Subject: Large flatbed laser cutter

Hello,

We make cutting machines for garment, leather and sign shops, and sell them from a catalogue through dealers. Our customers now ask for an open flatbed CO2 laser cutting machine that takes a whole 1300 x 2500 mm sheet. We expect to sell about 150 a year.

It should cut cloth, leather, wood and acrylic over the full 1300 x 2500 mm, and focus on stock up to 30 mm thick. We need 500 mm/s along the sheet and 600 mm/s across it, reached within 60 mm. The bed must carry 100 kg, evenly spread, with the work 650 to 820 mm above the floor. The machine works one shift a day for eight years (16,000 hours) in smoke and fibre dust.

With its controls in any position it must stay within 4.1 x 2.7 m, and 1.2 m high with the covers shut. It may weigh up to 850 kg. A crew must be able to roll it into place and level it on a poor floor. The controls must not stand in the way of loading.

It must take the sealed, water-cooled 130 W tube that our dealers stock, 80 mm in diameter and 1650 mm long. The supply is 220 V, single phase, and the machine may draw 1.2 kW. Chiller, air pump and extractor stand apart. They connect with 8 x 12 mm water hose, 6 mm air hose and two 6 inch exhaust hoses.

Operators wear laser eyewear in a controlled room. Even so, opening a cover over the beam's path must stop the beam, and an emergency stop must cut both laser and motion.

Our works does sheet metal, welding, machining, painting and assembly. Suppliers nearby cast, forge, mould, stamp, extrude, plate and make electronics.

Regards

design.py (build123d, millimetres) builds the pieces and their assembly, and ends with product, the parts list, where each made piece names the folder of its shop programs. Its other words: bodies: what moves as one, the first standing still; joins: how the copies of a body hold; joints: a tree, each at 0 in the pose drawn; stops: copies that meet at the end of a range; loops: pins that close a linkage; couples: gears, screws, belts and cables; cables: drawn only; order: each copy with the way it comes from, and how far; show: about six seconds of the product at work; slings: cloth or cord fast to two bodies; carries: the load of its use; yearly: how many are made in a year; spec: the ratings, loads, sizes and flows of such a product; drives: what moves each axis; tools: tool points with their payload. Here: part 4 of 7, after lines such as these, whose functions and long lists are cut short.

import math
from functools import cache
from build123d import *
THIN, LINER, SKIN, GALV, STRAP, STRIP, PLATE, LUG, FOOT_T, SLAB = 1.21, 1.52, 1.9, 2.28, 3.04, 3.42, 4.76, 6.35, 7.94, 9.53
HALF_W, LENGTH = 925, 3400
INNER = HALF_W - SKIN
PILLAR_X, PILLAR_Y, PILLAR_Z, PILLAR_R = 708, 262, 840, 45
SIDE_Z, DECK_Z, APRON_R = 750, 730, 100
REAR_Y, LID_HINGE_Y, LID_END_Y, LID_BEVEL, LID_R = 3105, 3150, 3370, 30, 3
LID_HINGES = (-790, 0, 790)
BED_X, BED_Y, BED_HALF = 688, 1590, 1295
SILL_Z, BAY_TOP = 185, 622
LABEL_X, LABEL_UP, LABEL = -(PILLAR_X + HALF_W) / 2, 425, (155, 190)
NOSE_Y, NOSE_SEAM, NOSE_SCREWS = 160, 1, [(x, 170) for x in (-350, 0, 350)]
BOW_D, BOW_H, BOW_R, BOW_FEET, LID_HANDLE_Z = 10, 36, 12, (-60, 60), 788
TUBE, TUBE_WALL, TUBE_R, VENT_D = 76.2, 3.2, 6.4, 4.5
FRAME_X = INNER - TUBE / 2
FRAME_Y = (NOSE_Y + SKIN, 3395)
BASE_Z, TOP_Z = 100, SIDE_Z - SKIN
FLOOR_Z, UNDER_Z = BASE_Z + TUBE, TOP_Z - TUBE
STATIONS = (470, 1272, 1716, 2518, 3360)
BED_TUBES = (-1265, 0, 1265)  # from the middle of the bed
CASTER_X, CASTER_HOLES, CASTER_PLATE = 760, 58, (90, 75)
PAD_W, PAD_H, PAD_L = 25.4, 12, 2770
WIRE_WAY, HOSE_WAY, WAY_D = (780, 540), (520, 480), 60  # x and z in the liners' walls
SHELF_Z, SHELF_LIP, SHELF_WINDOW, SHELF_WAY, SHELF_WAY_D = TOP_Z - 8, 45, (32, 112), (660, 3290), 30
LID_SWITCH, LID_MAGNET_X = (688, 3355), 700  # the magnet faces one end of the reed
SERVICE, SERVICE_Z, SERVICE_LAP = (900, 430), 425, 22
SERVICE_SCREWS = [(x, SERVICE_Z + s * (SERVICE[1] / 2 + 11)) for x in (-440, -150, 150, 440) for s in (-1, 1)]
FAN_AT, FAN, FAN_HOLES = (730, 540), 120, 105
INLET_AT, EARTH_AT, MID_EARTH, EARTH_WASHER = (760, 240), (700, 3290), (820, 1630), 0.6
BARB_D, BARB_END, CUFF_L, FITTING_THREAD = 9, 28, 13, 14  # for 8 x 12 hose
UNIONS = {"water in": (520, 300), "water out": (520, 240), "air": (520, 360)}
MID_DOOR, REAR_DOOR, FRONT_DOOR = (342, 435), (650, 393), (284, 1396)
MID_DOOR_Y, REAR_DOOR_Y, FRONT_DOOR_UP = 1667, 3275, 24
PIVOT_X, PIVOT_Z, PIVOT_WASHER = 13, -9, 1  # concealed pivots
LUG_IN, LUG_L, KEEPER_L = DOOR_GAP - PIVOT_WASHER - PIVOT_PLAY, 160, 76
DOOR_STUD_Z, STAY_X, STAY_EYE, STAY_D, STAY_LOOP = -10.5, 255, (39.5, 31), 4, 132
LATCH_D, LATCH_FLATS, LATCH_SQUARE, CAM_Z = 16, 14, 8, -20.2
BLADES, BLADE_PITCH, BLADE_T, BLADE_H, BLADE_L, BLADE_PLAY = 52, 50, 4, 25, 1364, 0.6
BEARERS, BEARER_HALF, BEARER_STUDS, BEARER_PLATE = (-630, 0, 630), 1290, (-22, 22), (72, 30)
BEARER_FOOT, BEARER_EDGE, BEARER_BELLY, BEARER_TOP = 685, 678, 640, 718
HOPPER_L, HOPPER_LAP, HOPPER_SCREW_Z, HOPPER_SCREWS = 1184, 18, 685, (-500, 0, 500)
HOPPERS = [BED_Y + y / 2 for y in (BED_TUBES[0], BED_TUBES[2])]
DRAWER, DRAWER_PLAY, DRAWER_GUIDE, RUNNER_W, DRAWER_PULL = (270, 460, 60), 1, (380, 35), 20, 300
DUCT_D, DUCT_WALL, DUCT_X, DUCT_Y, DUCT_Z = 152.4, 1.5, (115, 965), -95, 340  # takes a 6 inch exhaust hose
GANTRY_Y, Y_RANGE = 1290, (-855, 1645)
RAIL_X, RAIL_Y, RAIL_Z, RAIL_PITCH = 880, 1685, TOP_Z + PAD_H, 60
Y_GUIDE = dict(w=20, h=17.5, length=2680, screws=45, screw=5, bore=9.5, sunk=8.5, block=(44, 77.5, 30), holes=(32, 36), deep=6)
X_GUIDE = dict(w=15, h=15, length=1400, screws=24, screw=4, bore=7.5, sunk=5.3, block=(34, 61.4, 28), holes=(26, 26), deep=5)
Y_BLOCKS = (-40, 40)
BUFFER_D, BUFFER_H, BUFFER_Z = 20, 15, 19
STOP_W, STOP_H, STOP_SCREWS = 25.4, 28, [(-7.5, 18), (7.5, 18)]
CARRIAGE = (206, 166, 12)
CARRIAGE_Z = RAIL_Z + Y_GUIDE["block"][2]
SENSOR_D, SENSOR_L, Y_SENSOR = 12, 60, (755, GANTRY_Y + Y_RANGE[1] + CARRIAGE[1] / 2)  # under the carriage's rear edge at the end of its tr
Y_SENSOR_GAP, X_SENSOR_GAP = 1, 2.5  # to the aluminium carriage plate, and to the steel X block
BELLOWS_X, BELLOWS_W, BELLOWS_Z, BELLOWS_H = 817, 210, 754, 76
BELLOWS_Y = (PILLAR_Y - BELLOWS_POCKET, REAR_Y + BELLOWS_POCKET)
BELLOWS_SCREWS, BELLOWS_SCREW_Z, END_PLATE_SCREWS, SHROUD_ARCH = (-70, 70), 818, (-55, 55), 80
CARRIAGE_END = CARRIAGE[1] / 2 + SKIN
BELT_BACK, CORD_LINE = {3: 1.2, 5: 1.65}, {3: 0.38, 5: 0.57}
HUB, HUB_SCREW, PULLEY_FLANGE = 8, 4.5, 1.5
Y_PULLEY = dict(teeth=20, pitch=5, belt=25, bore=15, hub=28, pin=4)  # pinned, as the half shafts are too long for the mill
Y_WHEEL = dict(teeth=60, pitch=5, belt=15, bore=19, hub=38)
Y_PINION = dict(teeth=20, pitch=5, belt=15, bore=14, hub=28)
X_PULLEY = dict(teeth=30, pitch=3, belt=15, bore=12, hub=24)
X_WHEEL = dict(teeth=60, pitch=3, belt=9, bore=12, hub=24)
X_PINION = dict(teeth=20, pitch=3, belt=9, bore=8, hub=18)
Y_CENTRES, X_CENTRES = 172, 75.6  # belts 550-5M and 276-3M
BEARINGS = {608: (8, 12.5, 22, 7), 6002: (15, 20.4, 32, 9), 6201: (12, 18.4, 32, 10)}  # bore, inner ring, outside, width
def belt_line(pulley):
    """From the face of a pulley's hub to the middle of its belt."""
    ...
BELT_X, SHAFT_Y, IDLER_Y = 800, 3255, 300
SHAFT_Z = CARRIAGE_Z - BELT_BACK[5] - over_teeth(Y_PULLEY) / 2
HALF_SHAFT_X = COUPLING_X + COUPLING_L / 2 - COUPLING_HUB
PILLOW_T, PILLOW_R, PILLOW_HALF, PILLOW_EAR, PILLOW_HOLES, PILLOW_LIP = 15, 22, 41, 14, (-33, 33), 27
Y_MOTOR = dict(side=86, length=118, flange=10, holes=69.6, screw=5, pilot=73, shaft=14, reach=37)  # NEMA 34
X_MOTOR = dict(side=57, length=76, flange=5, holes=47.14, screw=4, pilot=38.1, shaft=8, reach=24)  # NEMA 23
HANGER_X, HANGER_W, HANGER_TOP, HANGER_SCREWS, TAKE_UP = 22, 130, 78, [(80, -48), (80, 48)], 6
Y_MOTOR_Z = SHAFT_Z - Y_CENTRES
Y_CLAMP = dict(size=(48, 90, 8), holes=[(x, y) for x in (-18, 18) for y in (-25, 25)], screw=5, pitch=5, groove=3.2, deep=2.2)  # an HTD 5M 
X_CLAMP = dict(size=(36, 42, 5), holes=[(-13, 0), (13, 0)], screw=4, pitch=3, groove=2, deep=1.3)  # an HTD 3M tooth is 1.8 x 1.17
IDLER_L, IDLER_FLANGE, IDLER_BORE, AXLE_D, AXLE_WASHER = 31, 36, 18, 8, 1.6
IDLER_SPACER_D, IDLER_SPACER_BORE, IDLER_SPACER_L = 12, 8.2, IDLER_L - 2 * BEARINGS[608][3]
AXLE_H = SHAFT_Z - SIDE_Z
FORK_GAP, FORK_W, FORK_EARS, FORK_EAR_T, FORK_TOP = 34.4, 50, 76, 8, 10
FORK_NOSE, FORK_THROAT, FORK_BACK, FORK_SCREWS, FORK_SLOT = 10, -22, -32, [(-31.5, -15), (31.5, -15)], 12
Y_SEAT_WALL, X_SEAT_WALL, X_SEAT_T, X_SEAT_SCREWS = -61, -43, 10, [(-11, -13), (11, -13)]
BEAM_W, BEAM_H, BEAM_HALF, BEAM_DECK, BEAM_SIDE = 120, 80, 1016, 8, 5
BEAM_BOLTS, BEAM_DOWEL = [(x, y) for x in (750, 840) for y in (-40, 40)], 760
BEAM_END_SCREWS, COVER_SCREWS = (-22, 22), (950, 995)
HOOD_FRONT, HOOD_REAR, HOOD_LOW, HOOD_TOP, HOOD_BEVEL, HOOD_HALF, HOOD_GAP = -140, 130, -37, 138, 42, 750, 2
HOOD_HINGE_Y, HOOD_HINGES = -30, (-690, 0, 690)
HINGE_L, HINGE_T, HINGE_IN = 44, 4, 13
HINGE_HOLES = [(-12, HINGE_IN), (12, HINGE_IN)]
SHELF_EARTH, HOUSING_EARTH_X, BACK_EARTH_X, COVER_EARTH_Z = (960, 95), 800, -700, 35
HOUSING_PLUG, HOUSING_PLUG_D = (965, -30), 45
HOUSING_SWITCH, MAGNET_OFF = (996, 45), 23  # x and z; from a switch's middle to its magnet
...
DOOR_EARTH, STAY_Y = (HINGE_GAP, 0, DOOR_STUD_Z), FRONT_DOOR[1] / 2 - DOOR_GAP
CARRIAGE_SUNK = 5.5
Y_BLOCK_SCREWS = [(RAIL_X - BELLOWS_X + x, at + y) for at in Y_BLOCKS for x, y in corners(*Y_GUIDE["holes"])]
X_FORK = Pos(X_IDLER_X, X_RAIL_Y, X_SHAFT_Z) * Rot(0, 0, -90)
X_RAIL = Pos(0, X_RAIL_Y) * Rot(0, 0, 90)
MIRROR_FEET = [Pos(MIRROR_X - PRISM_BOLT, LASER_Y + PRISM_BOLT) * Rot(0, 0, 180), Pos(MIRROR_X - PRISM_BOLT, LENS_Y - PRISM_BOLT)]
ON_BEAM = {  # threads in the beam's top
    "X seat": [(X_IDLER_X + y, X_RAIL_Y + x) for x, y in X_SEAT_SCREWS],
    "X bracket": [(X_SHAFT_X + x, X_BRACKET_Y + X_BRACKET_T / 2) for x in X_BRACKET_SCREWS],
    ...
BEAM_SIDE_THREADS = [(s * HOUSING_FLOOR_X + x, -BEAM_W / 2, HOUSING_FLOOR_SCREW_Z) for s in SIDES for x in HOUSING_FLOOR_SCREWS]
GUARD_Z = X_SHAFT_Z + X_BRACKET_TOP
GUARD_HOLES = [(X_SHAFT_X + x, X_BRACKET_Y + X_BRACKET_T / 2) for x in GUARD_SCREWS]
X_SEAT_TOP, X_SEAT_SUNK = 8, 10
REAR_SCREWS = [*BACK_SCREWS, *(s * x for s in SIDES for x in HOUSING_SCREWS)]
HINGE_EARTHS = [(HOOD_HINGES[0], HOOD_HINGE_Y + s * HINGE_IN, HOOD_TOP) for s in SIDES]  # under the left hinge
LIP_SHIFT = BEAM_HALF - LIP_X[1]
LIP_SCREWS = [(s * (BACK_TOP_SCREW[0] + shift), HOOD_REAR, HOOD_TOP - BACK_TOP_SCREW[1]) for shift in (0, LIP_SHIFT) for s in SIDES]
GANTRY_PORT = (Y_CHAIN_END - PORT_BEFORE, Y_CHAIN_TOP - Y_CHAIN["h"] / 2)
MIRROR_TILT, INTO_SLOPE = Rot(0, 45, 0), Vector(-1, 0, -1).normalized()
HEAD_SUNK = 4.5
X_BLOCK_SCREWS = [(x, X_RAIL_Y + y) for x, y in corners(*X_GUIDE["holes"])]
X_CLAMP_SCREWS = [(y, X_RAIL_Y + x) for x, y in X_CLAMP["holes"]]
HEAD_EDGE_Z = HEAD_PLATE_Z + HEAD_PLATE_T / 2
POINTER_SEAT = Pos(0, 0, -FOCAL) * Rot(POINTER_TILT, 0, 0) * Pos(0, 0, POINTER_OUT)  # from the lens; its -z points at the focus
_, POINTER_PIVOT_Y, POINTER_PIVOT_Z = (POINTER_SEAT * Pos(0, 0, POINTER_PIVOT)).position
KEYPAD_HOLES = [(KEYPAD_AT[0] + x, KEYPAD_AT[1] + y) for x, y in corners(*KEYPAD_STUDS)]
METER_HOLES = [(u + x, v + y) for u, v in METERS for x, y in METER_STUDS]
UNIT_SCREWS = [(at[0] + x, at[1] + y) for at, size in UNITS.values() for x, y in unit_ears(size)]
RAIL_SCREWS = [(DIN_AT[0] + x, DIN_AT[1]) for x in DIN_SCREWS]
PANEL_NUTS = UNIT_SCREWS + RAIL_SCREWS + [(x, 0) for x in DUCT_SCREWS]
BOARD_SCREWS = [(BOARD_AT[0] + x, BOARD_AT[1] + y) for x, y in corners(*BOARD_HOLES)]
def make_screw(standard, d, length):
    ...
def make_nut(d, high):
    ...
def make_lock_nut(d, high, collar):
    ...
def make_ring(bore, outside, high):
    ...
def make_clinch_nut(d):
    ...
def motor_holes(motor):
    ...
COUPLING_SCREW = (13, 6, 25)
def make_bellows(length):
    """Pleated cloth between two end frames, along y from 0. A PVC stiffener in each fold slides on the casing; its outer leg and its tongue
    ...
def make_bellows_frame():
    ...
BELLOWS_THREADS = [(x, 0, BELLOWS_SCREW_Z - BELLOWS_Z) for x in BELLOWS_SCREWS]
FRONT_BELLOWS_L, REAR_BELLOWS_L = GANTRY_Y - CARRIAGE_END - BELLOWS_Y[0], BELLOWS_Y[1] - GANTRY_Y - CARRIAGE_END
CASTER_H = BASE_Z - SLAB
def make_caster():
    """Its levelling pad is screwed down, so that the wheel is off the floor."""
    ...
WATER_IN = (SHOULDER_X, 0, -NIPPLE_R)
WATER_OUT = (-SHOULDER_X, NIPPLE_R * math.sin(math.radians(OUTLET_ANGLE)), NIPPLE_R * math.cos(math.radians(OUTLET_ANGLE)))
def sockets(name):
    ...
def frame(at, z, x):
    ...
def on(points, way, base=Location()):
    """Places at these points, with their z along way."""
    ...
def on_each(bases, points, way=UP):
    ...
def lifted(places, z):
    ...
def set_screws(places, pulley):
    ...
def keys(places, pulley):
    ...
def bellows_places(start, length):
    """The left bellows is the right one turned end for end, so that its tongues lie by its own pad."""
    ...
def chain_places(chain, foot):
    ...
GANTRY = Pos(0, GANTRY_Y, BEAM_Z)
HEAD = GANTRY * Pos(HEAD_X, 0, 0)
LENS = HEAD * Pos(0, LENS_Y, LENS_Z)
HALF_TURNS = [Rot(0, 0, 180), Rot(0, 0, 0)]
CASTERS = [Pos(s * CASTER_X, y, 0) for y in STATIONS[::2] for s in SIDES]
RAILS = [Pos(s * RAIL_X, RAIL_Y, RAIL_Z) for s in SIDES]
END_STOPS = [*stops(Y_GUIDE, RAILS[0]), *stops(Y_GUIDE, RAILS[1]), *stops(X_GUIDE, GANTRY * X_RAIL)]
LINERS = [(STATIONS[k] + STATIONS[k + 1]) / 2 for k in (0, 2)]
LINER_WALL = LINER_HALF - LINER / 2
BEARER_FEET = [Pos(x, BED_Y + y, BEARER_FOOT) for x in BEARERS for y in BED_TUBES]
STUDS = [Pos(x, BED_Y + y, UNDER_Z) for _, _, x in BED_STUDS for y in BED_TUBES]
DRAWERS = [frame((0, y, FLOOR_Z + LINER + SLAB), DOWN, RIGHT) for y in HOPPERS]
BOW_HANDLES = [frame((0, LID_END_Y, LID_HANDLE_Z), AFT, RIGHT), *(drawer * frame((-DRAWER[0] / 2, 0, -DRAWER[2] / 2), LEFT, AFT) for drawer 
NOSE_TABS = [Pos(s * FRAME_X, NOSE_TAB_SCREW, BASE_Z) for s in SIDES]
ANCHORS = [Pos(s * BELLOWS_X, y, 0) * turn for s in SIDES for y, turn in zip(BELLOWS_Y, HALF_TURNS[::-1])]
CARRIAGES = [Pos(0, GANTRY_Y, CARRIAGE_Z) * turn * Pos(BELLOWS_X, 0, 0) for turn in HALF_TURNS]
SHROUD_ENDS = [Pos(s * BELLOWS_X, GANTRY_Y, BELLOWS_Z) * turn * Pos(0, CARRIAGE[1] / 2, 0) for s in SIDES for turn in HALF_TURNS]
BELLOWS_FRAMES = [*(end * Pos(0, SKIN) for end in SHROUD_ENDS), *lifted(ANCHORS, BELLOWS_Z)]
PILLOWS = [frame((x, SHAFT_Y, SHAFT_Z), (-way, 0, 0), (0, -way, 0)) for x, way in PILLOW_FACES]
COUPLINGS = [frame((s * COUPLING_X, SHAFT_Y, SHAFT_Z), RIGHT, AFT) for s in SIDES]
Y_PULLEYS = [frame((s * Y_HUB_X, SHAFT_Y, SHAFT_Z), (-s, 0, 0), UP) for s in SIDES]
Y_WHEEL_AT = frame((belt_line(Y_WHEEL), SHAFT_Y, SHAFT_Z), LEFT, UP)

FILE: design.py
Y_PINION_AT = frame((belt_line(Y_PINION), SHAFT_Y, Y_MOTOR_Z), LEFT, AFT)
Y_MOTOR_AT = frame((HANGER_X + LUG, SHAFT_Y, Y_MOTOR_Z), LEFT, AFT)
FORKS = [*(Pos(s * BELT_X, IDLER_Y, SHAFT_Z) for s in SIDES), GANTRY * X_FORK]
AXLES = [fork * Rot(0, 90, 0) for fork in FORKS]
X_DRIVE = GANTRY * frame((X_SHAFT_X, X_BRACKET_Y, X_SHAFT_Z), FORE, RIGHT)
X_PULLEY_AT = X_DRIVE * frame((0, 0, X_PULLEY_OUT), DOWN, AFT)
X_WHEEL_AT = X_DRIVE * frame((0, 0, -X_BRACKET_T), DOWN, AFT)
X_PINION_AT = X_DRIVE * frame((X_CENTRES, 0, -X_BRACKET_T), DOWN, AFT)
X_MOTOR_AT = X_DRIVE * frame((X_CENTRES, 0, X_BRACKET_WEB - X_BRACKET_T), DOWN, AFT)
Y_CLAMPS = [Pos(s * BELT_X, GANTRY_Y, CARRIAGE_Z - BELT_BACK[5]) for s in SIDES]
SADDLE_AT = [GANTRY * Pos(x, LASER_Y, RAY_Z) for x in SADDLES]
PRISMS = [GANTRY * frame((MIRROR_X, LASER_Y, RAY_Z), AFT, LEFT), GANTRY * frame((MIRROR_X, LENS_Y, RAY_Z), FORE, LEFT), HEAD * Pos(0, LENS_Y, RAY_Z)]
MIRRORS = [place * MIRROR_TILT for place in PRISMS]
FEET = [GANTRY * foot for foot in MIRROR_FEET]
POINTER = LENS * POINTER_SEAT
PANE = GANTRY * frame((0, HOOD_FRONT + THIN, WINDOW_Z), AFT, RIGHT)
PANE_BARS = [PANE * turn for turn in HALF_TURNS]
HINGES = [*(GANTRY * Pos(x, HOOD_HINGE_Y, HOOD_TOP + HINGE_T) for x in HOOD_HINGES), *(Pos(x, LID_HINGE_Y, PILLAR_Z + HINGE_T) * HALF_TURNS[0] for x in LID_HINGES)]
HINGE_SHEETS = (("Hood back-1", THIN), ("Hood-1", THIN), ("Rear wall-1", SKIN), ("Rear lid-1", THIN))  # three pads under each
LEAVES = [hinge * Pos(0, way * HINGE_IN, -HINGE_T) for three in (HINGES[:3], HINGES[3:]) for way in (1, -1) for hinge in three]
HINGE_PADS = [leaf * frame((0, 0, -HINGE_SHEETS[k // 3][1]), DOWN, RIGHT) for k, leaf in enumerate(LEAVES)]
HOOD_SWITCH = (LIP_X[0] + 16, HOOD_FRONT + 2 * THIN, -22)
LIP_REAR = HOOD_REAR - 2 * THIN
DOORS = {  # piece, opening and place
    "front door": ("Front door-1", FRONT_DOOR, FACE * Pos(0, FRONT_DOOR_UP) * Rot(0, 0, 90)),
    **{name: (copy, size, frame((s * HALF_W, y, SILL_Z + size[1] / 2), (s, 0, 0), FORE)) for name, copy, size, s, y in (
        ("left middle door", "Middle door-1", MID_DOOR, -1, MID_DOOR_Y), ("right middle door", "Middle door-2", MID_DOOR, 1, MID_DOOR_Y),
        ("left rear door", "Rear door-1", REAR_DOOR, -1, REAR_DOOR_Y), ("cabinet door", "Cabinet door-1", REAR_DOOR, 1, REAR_DOOR_Y))},
}
DOOR_AT = [place for _, _, place in DOORS.values()]
PIVOTS = [place * frame((PIVOT_X, s * (size[1] / 2 - LUG_IN), PIVOT_Z), (0, -s, 0), RIGHT) for _, size, place in DOORS.values() for s in SIDES]
LATCHES = [place * latch for _, size, place in DOORS.values() for latch in latch_places(size)]
LATCH_DOORS = [name for name, (_, size, _) in DOORS.items() for _ in latch_places(size)]
ARM_PLACE = Pos(ARM_AT) * Rot(0, 0, ARM_ANGLE)
COLUMN = ARM_PLACE * Pos(0, -ARM_POST, ARM[1] / 2)
SWIVEL = Pos(COLUMN.position.X, COLUMN.position.Y, 0) * Rot(0, 0, CONSOLE_TURN)
DESK = SWIVEL * Pos(0, 0, CONSOLE_Z) * Rot(CONSOLE_TILT, 0, 0) * Pos(0, -SOCKET_UP, PLATE)
DESK_FACE = DESK * Pos(0, 0, CONSOLE[2] - LINER)
HANDLES = [DESK * Pos(-HANDLE_X, 0, HANDLE_Z) * Rot(0, 180, 0), DESK * Pos(HANDLE_X, 0, HANDLE_Z)]
RUNG_AT = [DESK * frame((s * CONSOLE[0] / 2, y, HANDLE_Z), (s, 0, 0), UP) for s in SIDES for y in RUNGS]
USB = DESK * frame((USB_AT[0], -CONSOLE[1] / 2, USB_AT[1]), FORE, RIGHT)
CABINET = frame((WALL_X - SKIN + PLATE_GAP + GALV, *PANEL_AT), RIGHT, AFT)
FITTINGS = on([(x, LENGTH, z) for x, z in (*UNIONS.values(), INLET_AT)], AFT)
FAN_SCREWS = on([(FAN_AT[0] + x, LENGTH, FAN_AT[1] + z) for x, z in corners(FAN_HOLES, FAN_HOLES)], AFT)
Y_SENSOR_AT = Pos(*Y_SENSOR, SIDE_Z)
X_SENSOR_AT = GANTRY * frame((X_SENSOR_X, X_SENSOR_Y, X_SENSOR_Z), FORE, RIGHT)
X_SENSOR_TIP = X_SENSOR_Y - X_RAIL_Y - X_GUIDE["block"][0] / 2 - X_SENSOR_GAP
Y_FOOT, *Y_LINKS, Y_END = chain_places(Y_CHAIN, Pos(Y_CHAIN_X, Y_CHAIN_Y, TRAY_Z))
X_FOOT, *X_LINKS, X_END = chain_places(X_CHAIN, GANTRY * Pos(X_CHAIN_X, X_CHAIN_Y) * Rot(0, 0, 90))
BARBS = [  # the tips
    *(GANTRY * frame((LASER_X + x + s * NIPPLE_L, LASER_Y + y, RAY_Z + z), (s, 0, 0), UP) for (x, y, z), s in ((WATER_IN, 1), (WATER_OUT, -1))),
    *(frame((FLOW_AT[0], FLOW_AT[1] + s * FLOW_SWITCH[1] / 2, FLOOR_Z + SKIN + FLOW_SWITCH[2] / 2), (0, s, 0), UP) for s in SIDES),
    *on_each(FITTINGS[:2], [(0, 0, -BARB_END)], DOWN),
]

EARTHS = {  # sheet, body, the stud's place, and what lies under its washer
    "main": ("Rear floor-1", "frame", Pos(*EARTH_AT, FLOOR_Z), SKIN),
    "cabinet door": ("Cabinet door-1", "cabinet door", DOOR_AT[4] * frame(DOOR_EARTH, RIGHT, DOWN), THIN),
    "hood": ("Hood-1", "hood", GANTRY * frame(HINGE_EARTHS[0], DOWN, RIGHT), THIN + STRAP),
    "hood top": ("Hood back-1", "gantry", GANTRY * frame(HINGE_EARTHS[1], DOWN, RIGHT), THIN + STRAP),
    "hood back": ("Hood back-1", "gantry", GANTRY * frame((BACK_EARTH_X, HOOD_REAR, COVER_EARTH_Z), FORE, RIGHT), THIN),
    "shelf": ("Tube shelf-1", "gantry", GANTRY * Pos(-HOUSING_EARTH_X, SHELF_EARTH[1]), LINER),
    "guard": ("Reduction guard-1", "gantry", GANTRY * frame((GUARD_EARTH[0], GUARD_WALLS[1] - THIN, GUARD_EARTH[1]), AFT, RIGHT), THIN),
    "tray": ("Chain tray-1", "frame", Pos(*TRAY_EARTH, TRAY_Z - SKIN), SKIN),
    "console back": ("Console back-1", "console", DESK * Pos(*CONSOLE_EARTH), SKIN),
    "console case": ("Console case-1", "console", DESK * frame((*CASE_EARTH, CONSOLE[2]), DOWN, RIGHT), 2 * LINER),
}
for k, side, s in ((1, "Left", -1), (2, "Right", 1)):
    EARTHS[f"{side} floor"] = ("Middle floor-1", "frame", Pos(s * MID_EARTH[0], MID_EARTH[1], FLOOR_Z), SKIN)
    EARTHS[f"{side} door"] = (f"Middle door-{k}", f"{side.lower()} middle door", DOOR_AT[k] * frame(DOOR_EARTH, RIGHT, DOWN), THIN)
    EARTHS[f"{side} shelf"] = ("Tube shelf-1", "gantry", GANTRY * Pos(s * SHELF_EARTH[0], SHELF_EARTH[1]), LINER)
    EARTHS[f"{side} housing"] = (f"{side} housing-1", "gantry", GANTRY * frame((s * HOUSING_EARTH_X, HOOD_REAR, COVER_EARTH_Z), FORE, RIGHT), THIN)
    EARTHS[f"{side} end"] = (f"{side} end plate-1", "gantry", GANTRY * frame((s * (BEAM_HALF + SKIN), SHELF_EARTH[1], COVER_EARTH_Z), (-s, 0, 0), UP), SKIN)
STAYS = [DOOR_AT[0] * frame((STAY_X, s * STAY_Y, DOOR_STUD_Z), (0, -s, 0), DOWN) for s in SIDES]
HERE = [Location()]

AT = {
    # bellows
    "Front bellows": bellows_places(BELLOWS_Y[0], FRONT_BELLOWS_L),
    "Rear bellows": bellows_places(GANTRY_Y + CARRIAGE_END, REAR_BELLOWS_L),
    "Bellows frame": BELLOWS_FRAMES,
    # frame
    "Long tube": [frame((s * FRAME_X, sum(FRAME_Y) / 2, z + TUBE / 2), AFT, RIGHT) for z in (BASE_Z, UNDER_Z) for s in SIDES],
    "Leg": [frame((s * FRAME_X, y, (FLOOR_Z + UNDER_Z) / 2), UP, (-s, 0, 0)) for y in STATIONS for s in SIDES],
    "Cross tube": [frame((0, y, z + TUBE / 2), RIGHT, DOWN) for y, z in (*((y, BASE_Z) for y in STATIONS), (STATIONS[-1], UNDER_Z))],
    "Bed tube": [frame((0, BED_Y + y, UNDER_Z - TUBE / 2), RIGHT, DOWN) for y in BED_TUBES],
    "Tube cap": [*(frame((s * FRAME_X, FRAME_Y[0], z + TUBE / 2), FORE, RIGHT) for z in (BASE_Z, UNDER_Z) for s in SIDES),
                 *(frame((s * FRAME_X, BED_Y + y, UNDER_Z - TUBE / 2), (s, 0, 0), UP) for s in SIDES for y in BED_TUBES)],
    "Caster plate": lifted(CASTERS, CASTER_H),
    "Caster": CASTERS,
    "Caster screw": on_each(CASTERS, at_z(corners(CASTER_HOLES, CASTER_HOLES), CASTER_H - 5), DOWN),
    "Rail pad": lifted(RAILS, -PAD_H),
    "Y idler seat": FORKS[:2],
    "Drive shelf": [Pos(0, SHAFT_Y, SHELF_Z)],
    **dict.fromkeys(("Left liner", "Right liner"), [Pos(0, y, FLOOR_Z) for y in LINERS]),
    "Middle floor": [Pos(0, MID_FLOOR_Y, FLOOR_Z)],
    "Rear floor": [Pos(0, REAR_FLOOR_Y, FLOOR_Z)],
    "Cabinet wall": [Pos(WALL_X, PANEL_AT[0], FLOOR_Z + SKIN)],
    # skins
    "Left panel": [Pos(-HALF_W, 0, 0)],
    "Right panel": [Pos(HALF_W, 0, 0)],
    **dict.fromkeys(("Left casing", "Right casing", "Apron", "Nose rail", "Rear deck", "Rear wall", "Rear lid"), HERE),
    "Bed skirt": [Pos(0, BED_Y, 0) * turn for turn in HALF_TURNS],
    "Pillar cheek": [Pos(s * (PILLAR_X + SKIN / 2), 0, 0) for s in SIDES],
    "Pillar": [Pos(s * (PILLAR_X + INNER) / 2, 0, 0) for s in SIDES],
    "Nose side": [Pos(s * (HALF_W - SKIN / 2), 0, 0) for s in SIDES],
    "Nose tab": NOSE_TABS,
    "Nose tab screw": on_each(NOSE_TABS, [(0, 0, -STRAP)], DOWN),
    "Nose screw": on(at_z(NOSE_SCREWS, DECK_Z), UP),
    "Nose nut": on(at_z(NOSE_SCREWS, DECK_Z - SKIN - STRAP), DOWN),
    "Bellows anchor": ANCHORS,
    "Lid strip": lifted(BOW_HANDLES[:1], -THIN - STRIP),
    "Bow handle": BOW_HANDLES,
    "Bow handle screw": [screw for handle, t in zip(BOW_HANDLES, (THIN + STRIP, LINER, LINER)) for screw in on([(x, 0, -t) for x in BOW_FEET], DOWN, handle)],
    "Rear panel": [Pos(0, LENGTH, 0)],
    "Service panel": [Pos(0, LENGTH, SERVICE_Z)],
    "Service panel screw": on([(x, LENGTH + LINER, z) for x, z in SERVICE_SCREWS], AFT),
    "Warning label": [FACE * Pos(LABEL_X, LABEL_UP)],
    # doors and hinges
    "Front door": DOOR_AT[:1],
    "Middle door": DOOR_AT[1:3],
    "Rear door": DOOR_AT[3:4],
    "Cabinet door": DOOR_AT[4:],
    **dict.fromkeys(("Pivot lug", "Pivot washer", "Door pivot"), PIVOTS),
    **dict.fromkeys(("Keeper", "Latch body", "Latch handle"), LATCHES),
    "Latch nut": on_each(LATCHES, [(0, 0, -THIN)], DOWN),
    "Latch cam": lifted(LATCHES, CAM_Z),
    "Latch screw": on_each(LATCHES, [(0, 0, CAM_Z - STRAP)], DOWN),
    "Hinge base": HINGES,
    "Hinge leaf": HINGES,
    "Hinge pad": HINGE_PADS,
    "Hinge screw": on_each(LEAVES, [(x, 0, HINGE_T) for x, _ in HINGE_HOLES]),
    # bed and extraction
    "Hopper trough": [Pos(0, y, 0) for y in HOPPERS],
    **dict.fromkeys(("Hopper side", "Hopper end"), [Pos(0, y, 0) * turn for y in HOPPERS for turn in HALF_TURNS]),
    "Scrap drawer": DRAWERS,
    "Drawer guide": [Pos(0, y, FLOOR_Z + LINER) for y in HOPPERS],
    "Drawer runner": [Pos((DRAWER[0] - DRAWER_GUIDE[0]) / 2, y + s * (DRAWER[1] / 2 - RUNNER_W), FLOOR_Z + LINER) for y in HOPPERS for s in SIDES],
    "Hopper screw": [place for s in SIDES for place in on([(s * (BED_X - THIN), y + dy, HOPPER_SCREW_Z) for y in HOPPERS for dy in HOPPER_SCREWS], (-s, 0, 0))],
    "Exhaust duct": on([(DUCT_X[0], y, DUCT_Z) for y in DUCTS], RIGHT),
    "Duct screen": [frame((DUCT_X[0], y, DUCT_Z), RIGHT, UP) for y in DUCTS],
    "Duct flange": [frame((HALF_W, y, DUCT_Z), RIGHT, AFT) for y in DUCTS],
    "Duct flange screw": on([(HALF_W + SKIN, y, z) for y, z in DUCT_FLANGE_SCREWS], RIGHT),
    "Rivet nut": STUDS,
    "Levelling stud": lifted(STUDS, 27),
    "Levelling nut": on_each(STUDS, [(0, 0, BEARER_FOOT - UNDER_Z)], DOWN) + lifted(STUDS, BEARER_FOOT + PLATE - UNDER_Z),
    "Bearer": [Pos(x, BED_Y, BEARER_FOOT) for x in BEARERS],
    "Bearer foot": BEARER_FEET,
    "Bed slat": [Pos(0, BED_Y + y, DECK_Z - BLADE_H) for y in row(BLADES, BLADE_PITCH)],
    # Y guides and drive
    "Y rail": RAILS,
    "Y rail screw": on_each(RAILS, [(0, y, Y_GUIDE["h"] - Y_GUIDE["sunk"]) for y in row(Y_GUIDE["screws"], RAIL_PITCH)]),
    "Y block": [Pos(s * RAIL_X, GANTRY_Y + y, RAIL_Z) for s in SIDES for y in Y_BLOCKS],
    "End stop": END_STOPS,
    "End stop screw": on_each(END_STOPS, at_z(STOP_SCREWS, STOP_H)),
    "Buffer": on_each(END_STOPS, [(0, 0, BUFFER_Z)], FORE),
    "Home switch": [Y_SENSOR_AT * Pos(0, 0, CARRIAGE_Z - Y_SENSOR_GAP - SIDE_Z - SENSOR_L), X_SENSOR_AT * Pos(0, 0, X_SENSOR_TIP - SENSOR_L)],
    "Home switch nut": [at * place for at in (Y_SENSOR_AT, X_SENSOR_AT) for place in (Location(), frame((0, 0, -SKIN), DOWN, RIGHT))],
    "Bearing block": PILLOWS,
    "Bearing block screw": on([(x, SHAFT_Y + y, SHELF_Z + PILLOW_EAR) for x, y in PILLOW_SCREWS], UP),
    **dict.fromkeys(("Bearing 6002 inner", "Bearing 6002 outer"), lifted(PILLOWS, -BEARINGS[6002][3])),
    "Centre shaft": [frame((0, SHAFT_Y, SHAFT_Z), RIGHT, UP)],
    "Half shaft": [frame((s * HALF_SHAFT_X, SHAFT_Y, SHAFT_Z), (s, 0, 0), UP) for s in SIDES],
    "Coupling": COUPLINGS,
    "Coupling screw": on_each(COUPLINGS, [(*COUPLING_SCREW[:2], s * COUPLING_SCREW[2]) for s in SIDES], AFT),
    "Y pulley": Y_PULLEYS,
    "Y large pulley": [Y_WHEEL_AT],
    "Y motor pulley": [Y_PINION_AT],
    "Y pulley pin": on_each(Y_PULLEYS, [(-Y_PULLEY["hub"] / 2, 0, HUB_SCREW)], RIGHT),
    "Y motor key": keys([Y_PINION_AT], Y_PINION),
    "Y large key": keys([Y_WHEEL_AT], Y_WHEEL),
    "X key": keys([X_PULLEY_AT, X_WHEEL_AT], X_PULLEY),
    "Set screw": [*set_screws([Y_WHEEL_AT], Y_WHEEL), *set_screws([Y_PINION_AT], Y_PINION),
                  *set_screws([X_PULLEY_AT], X_PULLEY), *set_screws([X_WHEEL_AT], X_WHEEL), *set_screws([X_PINION_AT], X_PINION)],
    "Motor hanger": [Pos(0, SHAFT_Y, SHELF_Z - LUG)],
    "Hanger screw": on([(x, SHAFT_Y + y, SHELF_Z) for x, y in HANGER_SCREWS], UP),
    "Y stator": [Y_MOTOR_AT],
    "Y rotor": [Y_MOTOR_AT],
    "Y motor screw": on(at_z(motor_holes(Y_MOTOR), -Y_MOTOR["flange"]), DOWN, Y_MOTOR_AT),
    "Y motor nut": on(at_z(motor_holes(Y_MOTOR), LUG), UP, Y_MOTOR_AT),
    "Y reduction belt": [frame((0, SHAFT_Y, SHAFT_Z), RIGHT, DOWN)],
    "Y belt": [frame((s * BELT_X, SHAFT_Y, SHAFT_Z), RIGHT, FORE) for s in SIDES],
    "Idler fork": FORKS,
    "Y idler": AXLES[:2],
    "X idler": AXLES[2:],
    **dict.fromkeys(("Bearing 608 inner", "Bearing 608 outer"), [axle * Pos(0, 0, z) for axle in AXLES for z in (-IDLER_L / 2, IDLER_SPACER_L / 2)]),
    "Idler spacer": lifted(AXLES, -IDLER_SPACER_L / 2),
    "Idler axle": lifted(AXLES, FORK_W / 2),
    "Idler nut": on_each(AXLES, [(0, 0, -FORK_W / 2)], DOWN),
    "Idler washer": [place for axle in AXLES for s in SIDES for place in on([(0, 0, s * IDLER_L / 2)], (0, 0, s), axle)],
    "Fork washer": on_each(FORKS, at_z(FORK_SCREWS, FORK_EAR_T - AXLE_H)),
    "Fork screw": on_each(FORKS, at_z(FORK_SCREWS, FORK_EAR_T + 1 - AXLE_H)),
    "Y tension screw": on_each(FORKS[:2], [(0, Y_SEAT_WALL - PLATE, 0)], FORE),
    "X tension screw": on_each(FORKS[2:], [(0, X_SEAT_WALL - X_SEAT_T, 0)], FORE),
    "Carriage plate": CARRIAGES,
    "Y block screw": on_each(CARRIAGES, at_z(Y_BLOCK_SCREWS, CARRIAGE[2] - CARRIAGE_SUNK)),
    "Y belt clamp": Y_CLAMPS,
    "Y clamp screw": on_each(Y_CLAMPS, at_z(Y_CLAMP["holes"], -Y_CLAMP["size"][2]), DOWN),
    "Carriage shroud": [carriage * turn for carriage in CARRIAGES for turn in HALF_TURNS],
    "Shroud screw": on_each(SHROUD_ENDS, [(x, SKIN, CARRIAGE_Z + CARRIAGE[2] / 2 - BELLOWS_Z) for x in END_PLATE_SCREWS], AFT),
    "Bellows screw": on_each(BELLOWS_FRAMES, [(x, -SKIN, z) for x, _, z in BELLOWS_THREADS], FORE),
    # gantry and X drive
    **dict.fromkeys(("Beam", "Tube shelf", "Hood", "Hood back", "Left housing", "Right housing", "Reduction guard", "Pulley guard"), [GANTRY]),
    "Right lip": [GANTRY, GANTRY * Pos(LIP_SHIFT, 0)],
    "Left lip": [GANTRY, GANTRY * Pos(-LIP_SHIFT, 0)],
    "Housing floor": [GANTRY * Pos(s * HOUSING_FLOOR_X, 0) for s in SIDES],
    "Housing floor screw": on([(x, y - LINER, z) for x, y, z in BEAM_SIDE_THREADS], FORE, GANTRY),
    "Housing plug": [GANTRY * Pos(*HOUSING_PLUG, HOOD_TOP)],
    "Guard screw": on(at_z(GUARD_HOLES, GUARD_Z + 2 * THIN), UP, GANTRY),
    "Beam dowel": on([(s * BEAM_DOWEL, 0, -BEAM_H - CARRIAGE[2]) for s in SIDES], UP, GANTRY),
    "Beam bolt": on([(s * x, y, BEAM_DECK - BEAM_H) for s in SIDES for x, y in BEAM_BOLTS], UP, GANTRY),
    "Laser label": [GANTRY * frame((x, -BEAM_W / 2, TRIANGLE_Z), FORE, RIGHT) for x in TRIANGLES],
    "X rail": [GANTRY * X_RAIL],
    "X block": [HEAD * Pos(0, X_RAIL_Y) * Rot(0, 0, 90)],
    "X rail screw": on(at_z(ON_BEAM["rail"], X_GUIDE["h"] - X_GUIDE["sunk"]), UP, GANTRY),
    "X idler seat": FORKS[2:],
    "X seat screw": on(at_z(X_SEAT_SCREWS, -AXLE_H - X_SEAT_SUNK), UP, FORKS[2]),
    "X drive bracket": [X_DRIVE],
    "X bracket screw": on(at_z(ON_BEAM["X bracket"], X_BRACKET_EAR), UP, GANTRY),
    **dict.fromkeys(("Bearing 6201 inner", "Bearing 6201 outer"), [X_DRIVE * Pos(0, 0, z) for z in (-X_BRACKET_SEAT, -BEARINGS[6201][3])]),
    "Bearing circlip": lifted([X_DRIVE], CIRCLIP_Z),
    "X shaft": [X_DRIVE * Rot(0, 0, 90)],
    "X shaft washer": [X_DRIVE * Pos(0, 0, -X_BRACKET_T), X_DRIVE],
    "X pulley": [X_PULLEY_AT],
    "X large pulley": [X_WHEEL_AT],
    "X motor pulley": [X_PINION_AT],
    "X stator": [X_MOTOR_AT],
    "X rotor": [X_MOTOR_AT],
    "X motor screw": on(at_z(motor_holes(X_MOTOR), -X_MOTOR["flange"]), DOWN, X_MOTOR_AT),
    "X motor nut": on(at_z(motor_holes(X_MOTOR), X_BRACKET_WEB), UP, X_MOTOR_AT),
    "X reduction belt": lifted([X_DRIVE], -X_BRACKET_T - belt_line(X_WHEEL)),
    "X belt": [GANTRY * frame((X_SHAFT_X, X_RAIL_Y, X_SHAFT_Z), AFT, LEFT)],
    "Sensor bracket": [GANTRY * Pos(X_SENSOR_X, X_SENSOR_Y)],
    "Sensor bracket screw": on(at_z(ON_BEAM["sensor"], SKIN), UP, GANTRY),
    # head
    **dict.fromkeys(("Head plate", "X chain arm"), [HEAD]),
    "X block screw": on(at_z(X_BLOCK_SCREWS, HEAD_TOP - HEAD_SUNK), UP, HEAD),
    "X belt clamp": [HEAD * frame((0, X_RAIL_Y, HEAD_TOP + BELT_BACK[3]), DOWN, AFT)],
    "X clamp screw": on(at_z(X_CLAMP_SCREWS, HEAD_TOP + BELT_BACK[3] + X_CLAMP["size"][2]), UP, HEAD),
    "Head block": PRISMS[2:],
    "Head block screw": on([(x, LENS_Y + y, HEAD_PLATE_Z) for x, y in HEAD_BLOCK_SCREWS], DOWN, HEAD),
    **dict.fromkeys(("Sleeve", "Sleeve lock ring"), [HEAD * Pos(0, LENS_Y, HEAD_PLATE_Z)]),
    "Focus thumb screw": on([(0, LENS_Y - QUILL_FLOOR, HEAD_PLATE_Z - SLEEVE_L + THUMB_UP)], FORE, HEAD),
    **dict.fromkeys(("Lens tube", "Lens", "Nozzle", "Pointer bracket"), [LENS]),
    "Nozzle lock ring": lifted([LENS], CELL_FOOT),
    "Lens ring": [LENS * Rot(180, 0, 0)],
    "Air elbow": [LENS * frame((CELL_D / 2, 0, AIR_Z), RIGHT, AFT)],
    **dict.fromkeys(("Pointer holder", "Red pointer"), [POINTER]),
    "Pointer nut": [POINTER * frame((0, 0, -SKIN), DOWN, RIGHT)],
    "Pointer clamp screw": on([(POINTER_SCREW_X, -POINTER_LUG[1], POINTER_PIVOT_Z)], FORE, LENS),
    "Pointer pivot screw": on([(POINTER_ARM[1], 0, POINTER_PIVOT)], RIGHT, POINTER),
    "Head edge screw": on([(x, HEAD_PLATE_REAR + LINER, HEAD_EDGE_Z) for x in X_CHAIN_ARM_SCREWS], AFT, HEAD),
    # tube and mirrors
    "Shelf screw": on(at_z(TUBE_SHELF_SCREWS, LINER) + at_z(ON_BEAM["saddles"], LINER + SKIN), UP, GANTRY),
    **dict.fromkeys(("Saddle foot", "Tube saddle", "Saddle cap"), SADDLE_AT),
    "Saddle screw": on_each(SADDLE_AT, [(-SKIN, y, SADDLE_SCREW_Z - RAY_Z) for y in SADDLE_SCREWS], LEFT),
    "Saddle cap screw": on_each(SADDLE_AT, [(SADDLE_T / 2, y, CAP_EAR) for y in CAP_SCREWS]),
    "Saddle pad": on_each(SADDLE_AT, [(0, 0, 0)], RIGHT),
    "Laser tube": [GANTRY * Pos(LASER_X, LASER_Y, RAY_Z)],
    "Mirror foot": FEET,
    "Mirror foot washer": on(at_z(ON_BEAM["mirror feet"], FOOT_T), UP, GANTRY),
    "Mirror foot screw": on(at_z(ON_BEAM["mirror feet"], FOOT_T + 1), UP, GANTRY),
    "Mirror post": lifted(FEET, FOOT_T),
    "Mirror block": PRISMS[:2],
    "Post washer": lifted(FEET, RAY_Z + PRISM_W / 2),
    "Post bolt": lifted(FEET, RAY_Z + PRISM_W / 2 + 1.6),
    "Mirror plate": MIRRORS,
    "Mirror": MIRRORS,
    "Mirror ring": lifted(MIRRORS, MIRROR_T),
    "Adjusting screw": on_each(MIRRORS, at_z(ADJUSTERS, PRISM_FACE)),
    "Adjuster lock nut": on_each(MIRRORS, at_z(ADJUSTERS, MIRROR_BACK)),
    "Mirror spring": on_each(MIRRORS, at_z(PULL_SCREWS, MIRROR_BACK)),
    "Spring screw": on_each(MIRRORS, at_z(PULL_SCREWS, MIRROR_BACK + SPRING["fitted"])),
    # hood and end housings
    "Left end plate": [GANTRY * Pos(-BEAM_HALF - SKIN, 0)],
    "Right end plate": [GANTRY * Pos(BEAM_HALF, 0)],
    "End plate screw": [*on([(-BEAM_HALF - SKIN, y, -BEAM_DECK / 2) for y in BEAM_END_SCREWS], LEFT, GANTRY),
                        *on([(BEAM_HALF + SKIN + STRAP, y, -BEAM_DECK / 2) for y in BEAM_END_SCREWS], RIGHT, GANTRY)],
    "Beam end cover": [GANTRY * turn for turn in HALF_TURNS],
    "End cover screw": on([(s * x, 0, END_BOX_Z) for s in SIDES for x in COVER_SCREWS], DOWN, GANTRY),
    "Hood back screw": on([(x, HOOD_REAR, BACK_SCREW_Z) for x in REAR_SCREWS] + LIP_SCREWS, AFT, GANTRY),
    "Window": [PANE],
    "Window bar": PANE_BARS,
    "Window strip": lifted(PANE_BARS, STRIP),
    "Window screw": on_each(PANE_BARS, at_z(PANE_SCREWS, STRIP + SKIN)),
    "Lid switch": [GANTRY * frame(HOOD_SWITCH, AFT, RIGHT), Pos(*LID_SWITCH, SIDE_Z), *(GANTRY * frame((s * HOUSING_SWITCH[0], LIP_REAR, HOUSING_SWITCH[1]), FORE, RIGHT) for s in SIDES),
                   GANTRY * frame((*HOOD_SWITCH[:2], HOOD_SWITCH[2] + SWITCH_STEP), AFT, RIGHT),
                   *(GANTRY * frame((s * HOUSING_SWITCH[0], LIP_REAR, HOUSING_SWITCH[1] - SWITCH_STEP), FORE, RIGHT) for s in SIDES)],
    "Lid magnet": [*on([(HOOD_SWITCH[0] - MAGNET_OFF, HOOD_FRONT + THIN, HOOD_SWITCH[2])], AFT, GANTRY), *on([(LID_MAGNET_X, LID_END_Y - THIN, SIDE_Z + 7)], FORE),
                   *on([(s * (HOUSING_SWITCH[0] - MAGNET_OFF), HOOD_REAR - THIN, HOUSING_SWITCH[1]) for s in SIDES], FORE, GANTRY),
                   *on([(HOOD_SWITCH[0] - MAGNET_OFF, HOOD_FRONT + THIN, HOOD_SWITCH[2] + SWITCH_STEP)], AFT, GANTRY),
                   *on([(s * (HOUSING_SWITCH[0] - MAGNET_OFF), HOOD_REAR - THIN, HOUSING_SWITCH[1] - SWITCH_STEP) for s in SIDES], FORE, GANTRY)],
    # cable chains and ways
    "Chain tray": [Pos(HALF_W, 0, TRAY_Z)],
    "Tray gusset": [Pos(HALF_W, y, TRAY_Z - SKIN) for y in GUSSETS],
    "Tray screw": on([(HALF_W + SKIN, y, TRAY_SCREW_Z) for y in TRAY_SCREWS], RIGHT),
    "Y chain foot": [Y_FOOT],
    "Y chain link": Y_LINKS,
    "Y chain end": [Y_END],
    "Y chain arm": [GANTRY * Pos(BEAM_HALF + SKIN, 0)],
    "Chain foot screw": on([(Y_CHAIN_X + x, Y_CHAIN_Y - CHAIN_SCREW_IN, TRAY_Z + UNIT_BASE) for x in Y_CHAIN["holes"]], UP),
    "Chain end screw": on([(Y_CHAIN_X + x, Y_CHAIN_END + Y_CHAIN["end_screws"], Y_CHAIN_TOP + CHAIN_TAB + STRAP) for x in Y_CHAIN["holes"]], UP, GANTRY),
    "X chain foot": [X_FOOT],
    "X chain link": X_LINKS,
    "X chain end": [X_END],
    "X chain screw": [*on(at_z(ON_BEAM["chain"], UNIT_BASE), UP, GANTRY),
                      *on([(X_CHAIN_END, X_CHAIN_Y + y, X_CHAIN_TOP + CHAIN_TAB + LINER) for y in X_CHAIN["holes"]], UP, HEAD)],
    "Port grommet": [Pos(HALF_W - SKIN / 2, *SIDE_PORT), GANTRY * Pos(BEAM_HALF + SKIN / 2, *GANTRY_PORT)],
    "Liner grommet": on([(x, y, z) for (x, z), y in ((WIRE_WAY, LINERS[0] + LINER_WALL), (WIRE_WAY, LINERS[1] - LINER_WALL),
                                                     (WIRE_WAY, LINERS[1] + LINER_WALL), (HOSE_WAY, LINERS[1] + LINER_WALL))], AFT),

    "Console grommet": on([(HALF_W - SKIN / 2, *CONSOLE_WAY)], RIGHT),
    "Shelf grommet": [Pos(*SHELF_WAY, SHELF_Z - LUG / 2)],
    "Socket grommet": [DESK * Pos(0, SOCKET_UP, SKIN / 2)],
    "Arm grommet": [ARM_PLACE * Pos(0, ARM_TAIL)],
    # console
    "Arm clevis": [Pos(ARM_AT)],
    "Arm bolt": on(at_z(ARM_BOLTS, CLEVIS_HALF), UP, ARM_PLACE),
    "Arm shim": on(at_z(ARM_BOLTS, -ARM[1] / 2 - ARM_SHIM) + at_z(ARM_BOLTS, ARM[1] / 2), UP, ARM_PLACE),
    "Arm nut": on(at_z(ARM_BOLTS, -CLEVIS_HALF), DOWN, ARM_PLACE),
    "Console arm": [ARM_PLACE],
    "Arm spacer": on(at_z(ARM_BOLTS, -ARM[1] / 2), UP, ARM_PLACE),
    "Arm cap": [ARM_PLACE * Pos(0, -ARM_END)],
    "Console post": lifted([SWIVEL], COLUMN.position.Z),
    "Post collar": lifted([SWIVEL], SOCKET_Z - COLLAR_H),
    "Console socket": lifted([SWIVEL], SOCKET_Z),
    "Swivel screw": [screw for way, z in SWIVEL_SCREWS for screw in lifted(on([(0, 0, z)], way, SWIVEL), COLUMN_D / 2 + 12)],
    "Swivel stop screw": on([(0, SOCKET_D / 2, COLUMN_TOP - NOTCH_H / 2)], AFT, SWIVEL),
    "Socket flange": [DESK * Pos(0, SOCKET_UP)],
    "Console back": [DESK],
    "Handle strip": [DESK * frame((s * (CONSOLE[0] / 2 - LINER), 0, HANDLE_Z), (-s, 0, 0), AFT) for s in SIDES],
    "Console case": lifted([DESK], CONSOLE[2]),
    "Console screw": [place for s in SIDES for place in on([(x, s * CONSOLE[1] / 2, CASE_SCREW_Z) for x in CASE_SCREWS], (0, s, 0), DESK)],
    "Console face": [DESK_FACE],
    "Face screw": on(at_z(corners(*FACE_SCREWS), LINER), UP, DESK_FACE),
    "Face nut": on(at_z(corners(*FACE_SCREWS) + KEYPAD_HOLES + METER_HOLES, -LINER), DOWN, DESK_FACE),
    "Keypad": [DESK_FACE * Pos(*KEYPAD_AT)],
    "Panel meter": [DESK_FACE * Pos(*at) for at in METERS],
    **{name: [DESK_FACE * Pos(*at)] for name, at in BUTTONS.items()},
    "Button nut": on(at_z(BUTTONS.values(), -LINER), DOWN, DESK_FACE),
    "USB socket": [USB],
    "Console handle": HANDLES,
    "Handle plug": on_each(HANDLES, [(0, HANDLE_Y[1], 0)], AFT) + on_each(HANDLES, [(-HANDLE_TOE, HANDLE_Y[0], 0)], LEFT),
    "Handle rung": RUNG_AT,
    "Rung screw": on_each(RUNG_AT, [(0, 0, -LINER - STRIP)], DOWN),
    # electrical bay and services
    "Plate standoff": on(at_z(corners(*PANEL_HOLES), -GALV - PLATE_GAP), UP, CABINET),
    "Electrical plate": [CABINET],
    "Plate screw": on(at_z(corners(*PANEL_HOLES), 0), UP, CABINET),
    **{name: [CABINET * Pos(*at)] for name, (at, _) in UNITS.items()},
    "Terminal plug": [CABINET * Pos(*UNITS[name][0]) * socket for name in SOCKETS for socket in sockets(name)],
    "Mounting rail": [CABINET * Pos(*DIN_AT)],
    **{name: [CABINET * Pos(x, DIN_AT[1])] for name, (x, _) in DIN_UNITS.items()},
    "Wire duct": [CABINET],
    "Unit screw": [*on(at_z(RAIL_SCREWS, 1) + at_z(UNIT_SCREWS + [(x, 0) for x in DUCT_SCREWS], UNIT_BASE), UP, CABINET),
                   *on(at_z(HV_SCREWS + FLOW_SCREWS, FLOOR_Z + SKIN + UNIT_BASE), UP)],
    "Board standoff": on(at_z(BOARD_SCREWS, -GALV), UP, CABINET),
    "Interlock board": [CABINET * Pos(*BOARD_AT, BOARD_UP - GALV)],
    "Board screw": on(at_z(BOARD_SCREWS, BOARD_UP - GALV + BOARD[2]), UP, CABINET),
    "Laser supply": [Pos(*HV_AT, FLOOR_Z + SKIN)],
    "Flow switch": [Pos(*FLOW_AT, FLOOR_Z + SKIN)],
    "Cabinet fan": [frame((FAN_AT[0], LENGTH - SKIN, FAN_AT[1]), FORE, RIGHT)],
    "Fan screw": FAN_SCREWS,
    "Fan nut": on_each(FAN_SCREWS, [(0, 0, -SKIN - 25)], DOWN),
    "Water union": FITTINGS[:2],
    "Air union": FITTINGS[2:3],
    "Mains inlet": FITTINGS[3:],
    "Fitting nut": [*(at * frame((0, 0, -SKIN), DOWN, RIGHT) for at in FITTINGS), USB * frame((0, 0, -LINER), DOWN, RIGHT)],
    "Hose cuff": lifted(BARBS, -CUFF_L),
    "Hose clip": lifted(BARBS, 3 - CUFF_L),
    "Earth stud": [place for _, _, place, _ in EARTHS.values()],
    "Earth washer": [place * Pos(0, 0, t) for _, _, place, t in EARTHS.values()],
    "Earth nut": [place * Pos(0, 0, t + EARTH_WASHER) for _, _, place, t in EARTHS.values()],
    "Stay stud": STAYS,
    "Stay eye": lifted(STAYS, THIN),
    "Stay nut": lifted(STAYS, THIN + 1),
}


def behind(screws, grip):
    return on_each(screws, [(0, 0, -grip)], DOWN)


CLINCHED = {  # the nuts that are pressed into each sheet
    **{f"Hinge pad-{k}": on([(x, 0, STRAP) for x, _ in HINGE_HOLES], UP, pad) for k, pad in enumerate(HINGE_PADS, 1)},
    **{lip: behind([screw], 2 * THIN) for lip, screw in zip(("Left lip-1", "Right lip-1", "Left lip-2", "Right lip-2"), AT["Hood back screw"][len(REAR_SCREWS):])},
    "Tube shelf-1": behind(AT["Hood back screw"][:len(REAR_SCREWS)], THIN + LINER),
    "Pointer holder-1": behind(AT["Pointer pivot screw"], POINTER_ARM[1] - POINTER_ARM[0] + SKIN),
    "Rear panel-1": behind(AT["Service panel screw"], LINER + SKIN),
    "Bed skirt-1": behind(AT["Hopper screw"][:6], THIN + SKIN),
    "Bed skirt-2": behind(AT["Hopper screw"][6:], THIN + SKIN),
    "Right panel-1": behind(AT["Duct flange screw"] + AT["Tray screw"], 2 * SKIN),
    "Chain tray-1": behind(AT["Chain foot screw"], UNIT_BASE + SKIN),
    "Console back-1": behind(AT["Console screw"], LINER + SKIN),
    "Electrical plate-1": on(at_z(PANEL_NUTS, -GALV), DOWN, CABINET),
    "Middle floor-1": on(at_z(HV_SCREWS, FLOOR_Z), DOWN),
    "Rear floor-1": on(at_z(FLOW_SCREWS, FLOOR_Z), DOWN),
}
AT["Clinch nut"] = [place for places in CLINCHED.values() for place in places]

SCREWS = {
    "Caster screw": ("ISO4762", 6, 12), "Y rail screw": ("ISO4762", 5, 20), "Bearing block screw": ("ISO4762", 6, 20), "Coupling screw": ("ISO4762", 5, 16),
    "Hanger screw": ("ISO4762", 6, 14), "Y motor screw": ("ISO4762", 5, 25), "Fork screw": ("ISO4762", 5, 16), "Y tension screw": ("ISO4762", 5, 40),
    "X tension screw": ("ISO4762", 5, 30), "Y block screw": ("ISO4762", 5, 12), "Y clamp screw": ("ISO4762", 5, 20), "Beam bolt": ("ISO4762", 8, 20),
    "X rail screw": ("ISO4762", 4, 16), "X seat screw": ("ISO4762", 5, 30), "X bracket screw": ("ISO4762", 5, 20), "X motor screw": ("ISO4762", 4, 20),
    "X block screw": ("ISO4762", 4, 12), "X clamp screw": ("ISO4762", 4, 16), "Head block screw": ("ISO4762", 4, 20), "Saddle cap screw": ("ISO4762", 4, 40),
    "Mirror foot screw": ("ISO4762", 5, 20), "Post bolt": ("ISO4762", 6, 90), "Spring screw": ("ISO4762", 3, 30), "Arm bolt": ("ISO4762", 12, 65),
    "Service panel screw": ("ISO7380", 4, 8), "Latch screw": ("ISO7380", 5, 10), "Hopper screw": ("ISO7380", 4, 8), "Duct flange screw": ("ISO7380", 4, 8),
    "Shroud screw": ("ISO7380", 4, 10), "Bellows screw": ("ISO7380", 4, 6), "Sensor bracket screw": ("ISO7380", 4, 10), "Head edge screw": ("ISO7380", 3, 8),
    "Shelf screw": ("ISO7380", 5, 12), "Saddle screw": ("ISO7380", 4, 12), "End plate screw": ("ISO7380", 4, 12), "End cover screw": ("ISO7380", 4, 8),
    "Hood back screw": ("ISO7380", 4, 8), "Tray screw": ("ISO7380", 4, 8), "Chain foot screw": ("ISO7380", 4, 6), "X chain screw": ("ISO7380", 3, 8),
    "Console screw": ("ISO7380", 4, 8), "Rung screw": ("ISO7380", 5, 12), "Plate screw": ("ISO7380", 5, 10), "Unit screw": ("ISO7380", 4, 8),
    "Board screw": ("ISO7380", 3, 8), "Swivel stop screw": ("ISO7380", 6, 10), "Fan screw": ("ISO7380", 4, 35), "Hinge screw": ("ISO10642", 4, 12), "Set screw": ("ISO4026", 4, 6),
    "Window screw": ("ISO7380", 3, 5), "Face screw": ("ISO7380", 3, 8), "End stop screw": ("ISO4762", 5, 35), "Levelling stud": ("ISO4026", 8, 40),
    "Chain end screw": ("ISO7380", 4, 12), "Guard screw": ("ISO7380", 4, 10), "Nose screw": ("ISO4762", 6, 12), "Nose tab screw": ("ISO7380", 5, 10), "Bow handle screw": ("ISO7380", 5, 12),
    "Housing floor screw": ("ISO7380", 4, 8), "Pointer clamp screw": ("ISO4762", 4, 16), "Pointer pivot screw": ("ISO4762", 4, 12), "Swivel screw": ("ISO4762", 6, 12),
}
NUTS = {  # name in the trade, thread, height
    "Levelling nut": ("ISO4032 M8", 8, 6.8), "Face nut": ("ISO4032 M3", 3, 2.4), "Earth nut": ("ISO4032 M5", 5, 4.7),
    "Adjuster lock nut": ("ISO4035 M4", 4, 2), "Home switch nut": ("ISO4035 M12x1", 12, 6), "Pointer nut": ("ISO4035 M12x1", 12, 6),
    "Latch nut": ("ISO4035 M16x1.5", 16, 8), "Fitting nut": ("ISO4035 M16x1.5", 16, 8),
}
LOCK_NUTS = {  # ISO 10511: thread, height of the hexagon, height in all
    "Y motor nut": (5, 4.7, 6.2), "Stay nut": (5, 4.7, 6.2), "X motor nut": (4, 3.2, 5), "Fan nut": (4, 3.2, 5), "Arm nut": (12, 10.8, 14.4), "Idler nut": (6, 5.2, 7),
}
WASHERS = {  # name in the trade, bore, outside, thickness
    "Pivot washer": ("NYLON M5", 5.3, 10, PIVOT_WASHER), "Idler washer": ("ISO7089 M8", 8.4, 16, AXLE_WASHER), "Fork washer": ("ISO7089 M5", 5.3, 10, 1),
    "Mirror foot washer": ("ISO7089 M5", 5.3, 10, 1), "Post washer": ("ISO7089 M6", 6.4, 12, 1.6),
}


def placed(name, piece):
    return [place * piece for place in AT[name]]


def fasteners(name):
    if name in SCREWS:
        return placed(name, make_screw(*SCREWS[name]))
    if name in LOCK_NUTS:
        return placed(name, make_lock_nut(*LOCK_NUTS[name]))
    return placed(name, make_nut(*NUTS[name][1:]) if name in NUTS else make_ring(*WASHERS[name][1:]))


if __name__ == "__main__":
    assembly = Compound(children=[
        *placed("Front bellows", make_bellows(FRONT_BELLOWS_L)),  # Front bellows
        *placed("Rear bellows", make_bellows(REAR_BELLOWS_L)),  # Rear bellows
        *placed("Bellows frame", make_bellows_frame()),  # Bellows frame
        *placed("Long tube", make_long_tube()),  # Long tube
        *placed("Leg", make_leg()),  # Leg
        *placed("Cross tube", make_cross_tube()),  # Cross tube
        *placed("Bed tube", make_bed_tube()),  # Bed tube
        *placed("Tube cap", make_tube_cap()),  # Tube cap
        *placed("Caster plate", make_caster_plate()),  # Caster plate
        *placed("Caster", make_caster()),  # Caster
        *fasteners("Caster screw"),  # Caster screw
        *placed("Rail pad", make_rail_pad()),  # Rail pad
        *placed("Y idler seat", make_y_idler_seat()),  # Y idler seat
        *placed("Drive shelf", make_drive_shelf()),  # Drive shelf
        *placed("Left liner", make_left_liner()),  # Left liner
        *placed("Right liner", make_right_liner()),  # Right liner
        *placed("Middle floor", make_middle_floor()),  # Middle floor
        *placed("Rear floor", make_rear_floor()),  # Rear floor
        *placed("Cabinet wall", make_cabinet_wall()),  # Cabinet wall
        *placed("Left panel", make_left_panel()),  # Left panel
        *placed("Right panel", make_right_panel()),  # Right panel
        *placed("Left casing", make_left_casing()),  # Left casing
        *placed("Right casing", make_right_casing()),  # Right casing
        *placed("Pillar", make_pillar()),  # Pillar
        *placed("Nose side", make_nose_side()),  # Nose side
        *placed("Nose tab", make_nose_tab()),  # Nose tab
        *fasteners("Nose tab screw"),  # Nose tab screw
        *placed("Nose rail", make_nose_rail()),  # Nose rail
        *fasteners("Nose screw"),  # Nose screw
        *placed("Nose nut", make_clinch_nut(6)),  # Nose nut
        *placed("Bellows anchor", make_bellows_anchor()),  # Bellows anchor
        *placed("Apron", make_apron()),  # Apron
        *placed("Rear deck", make_rear_deck()),  # Rear deck
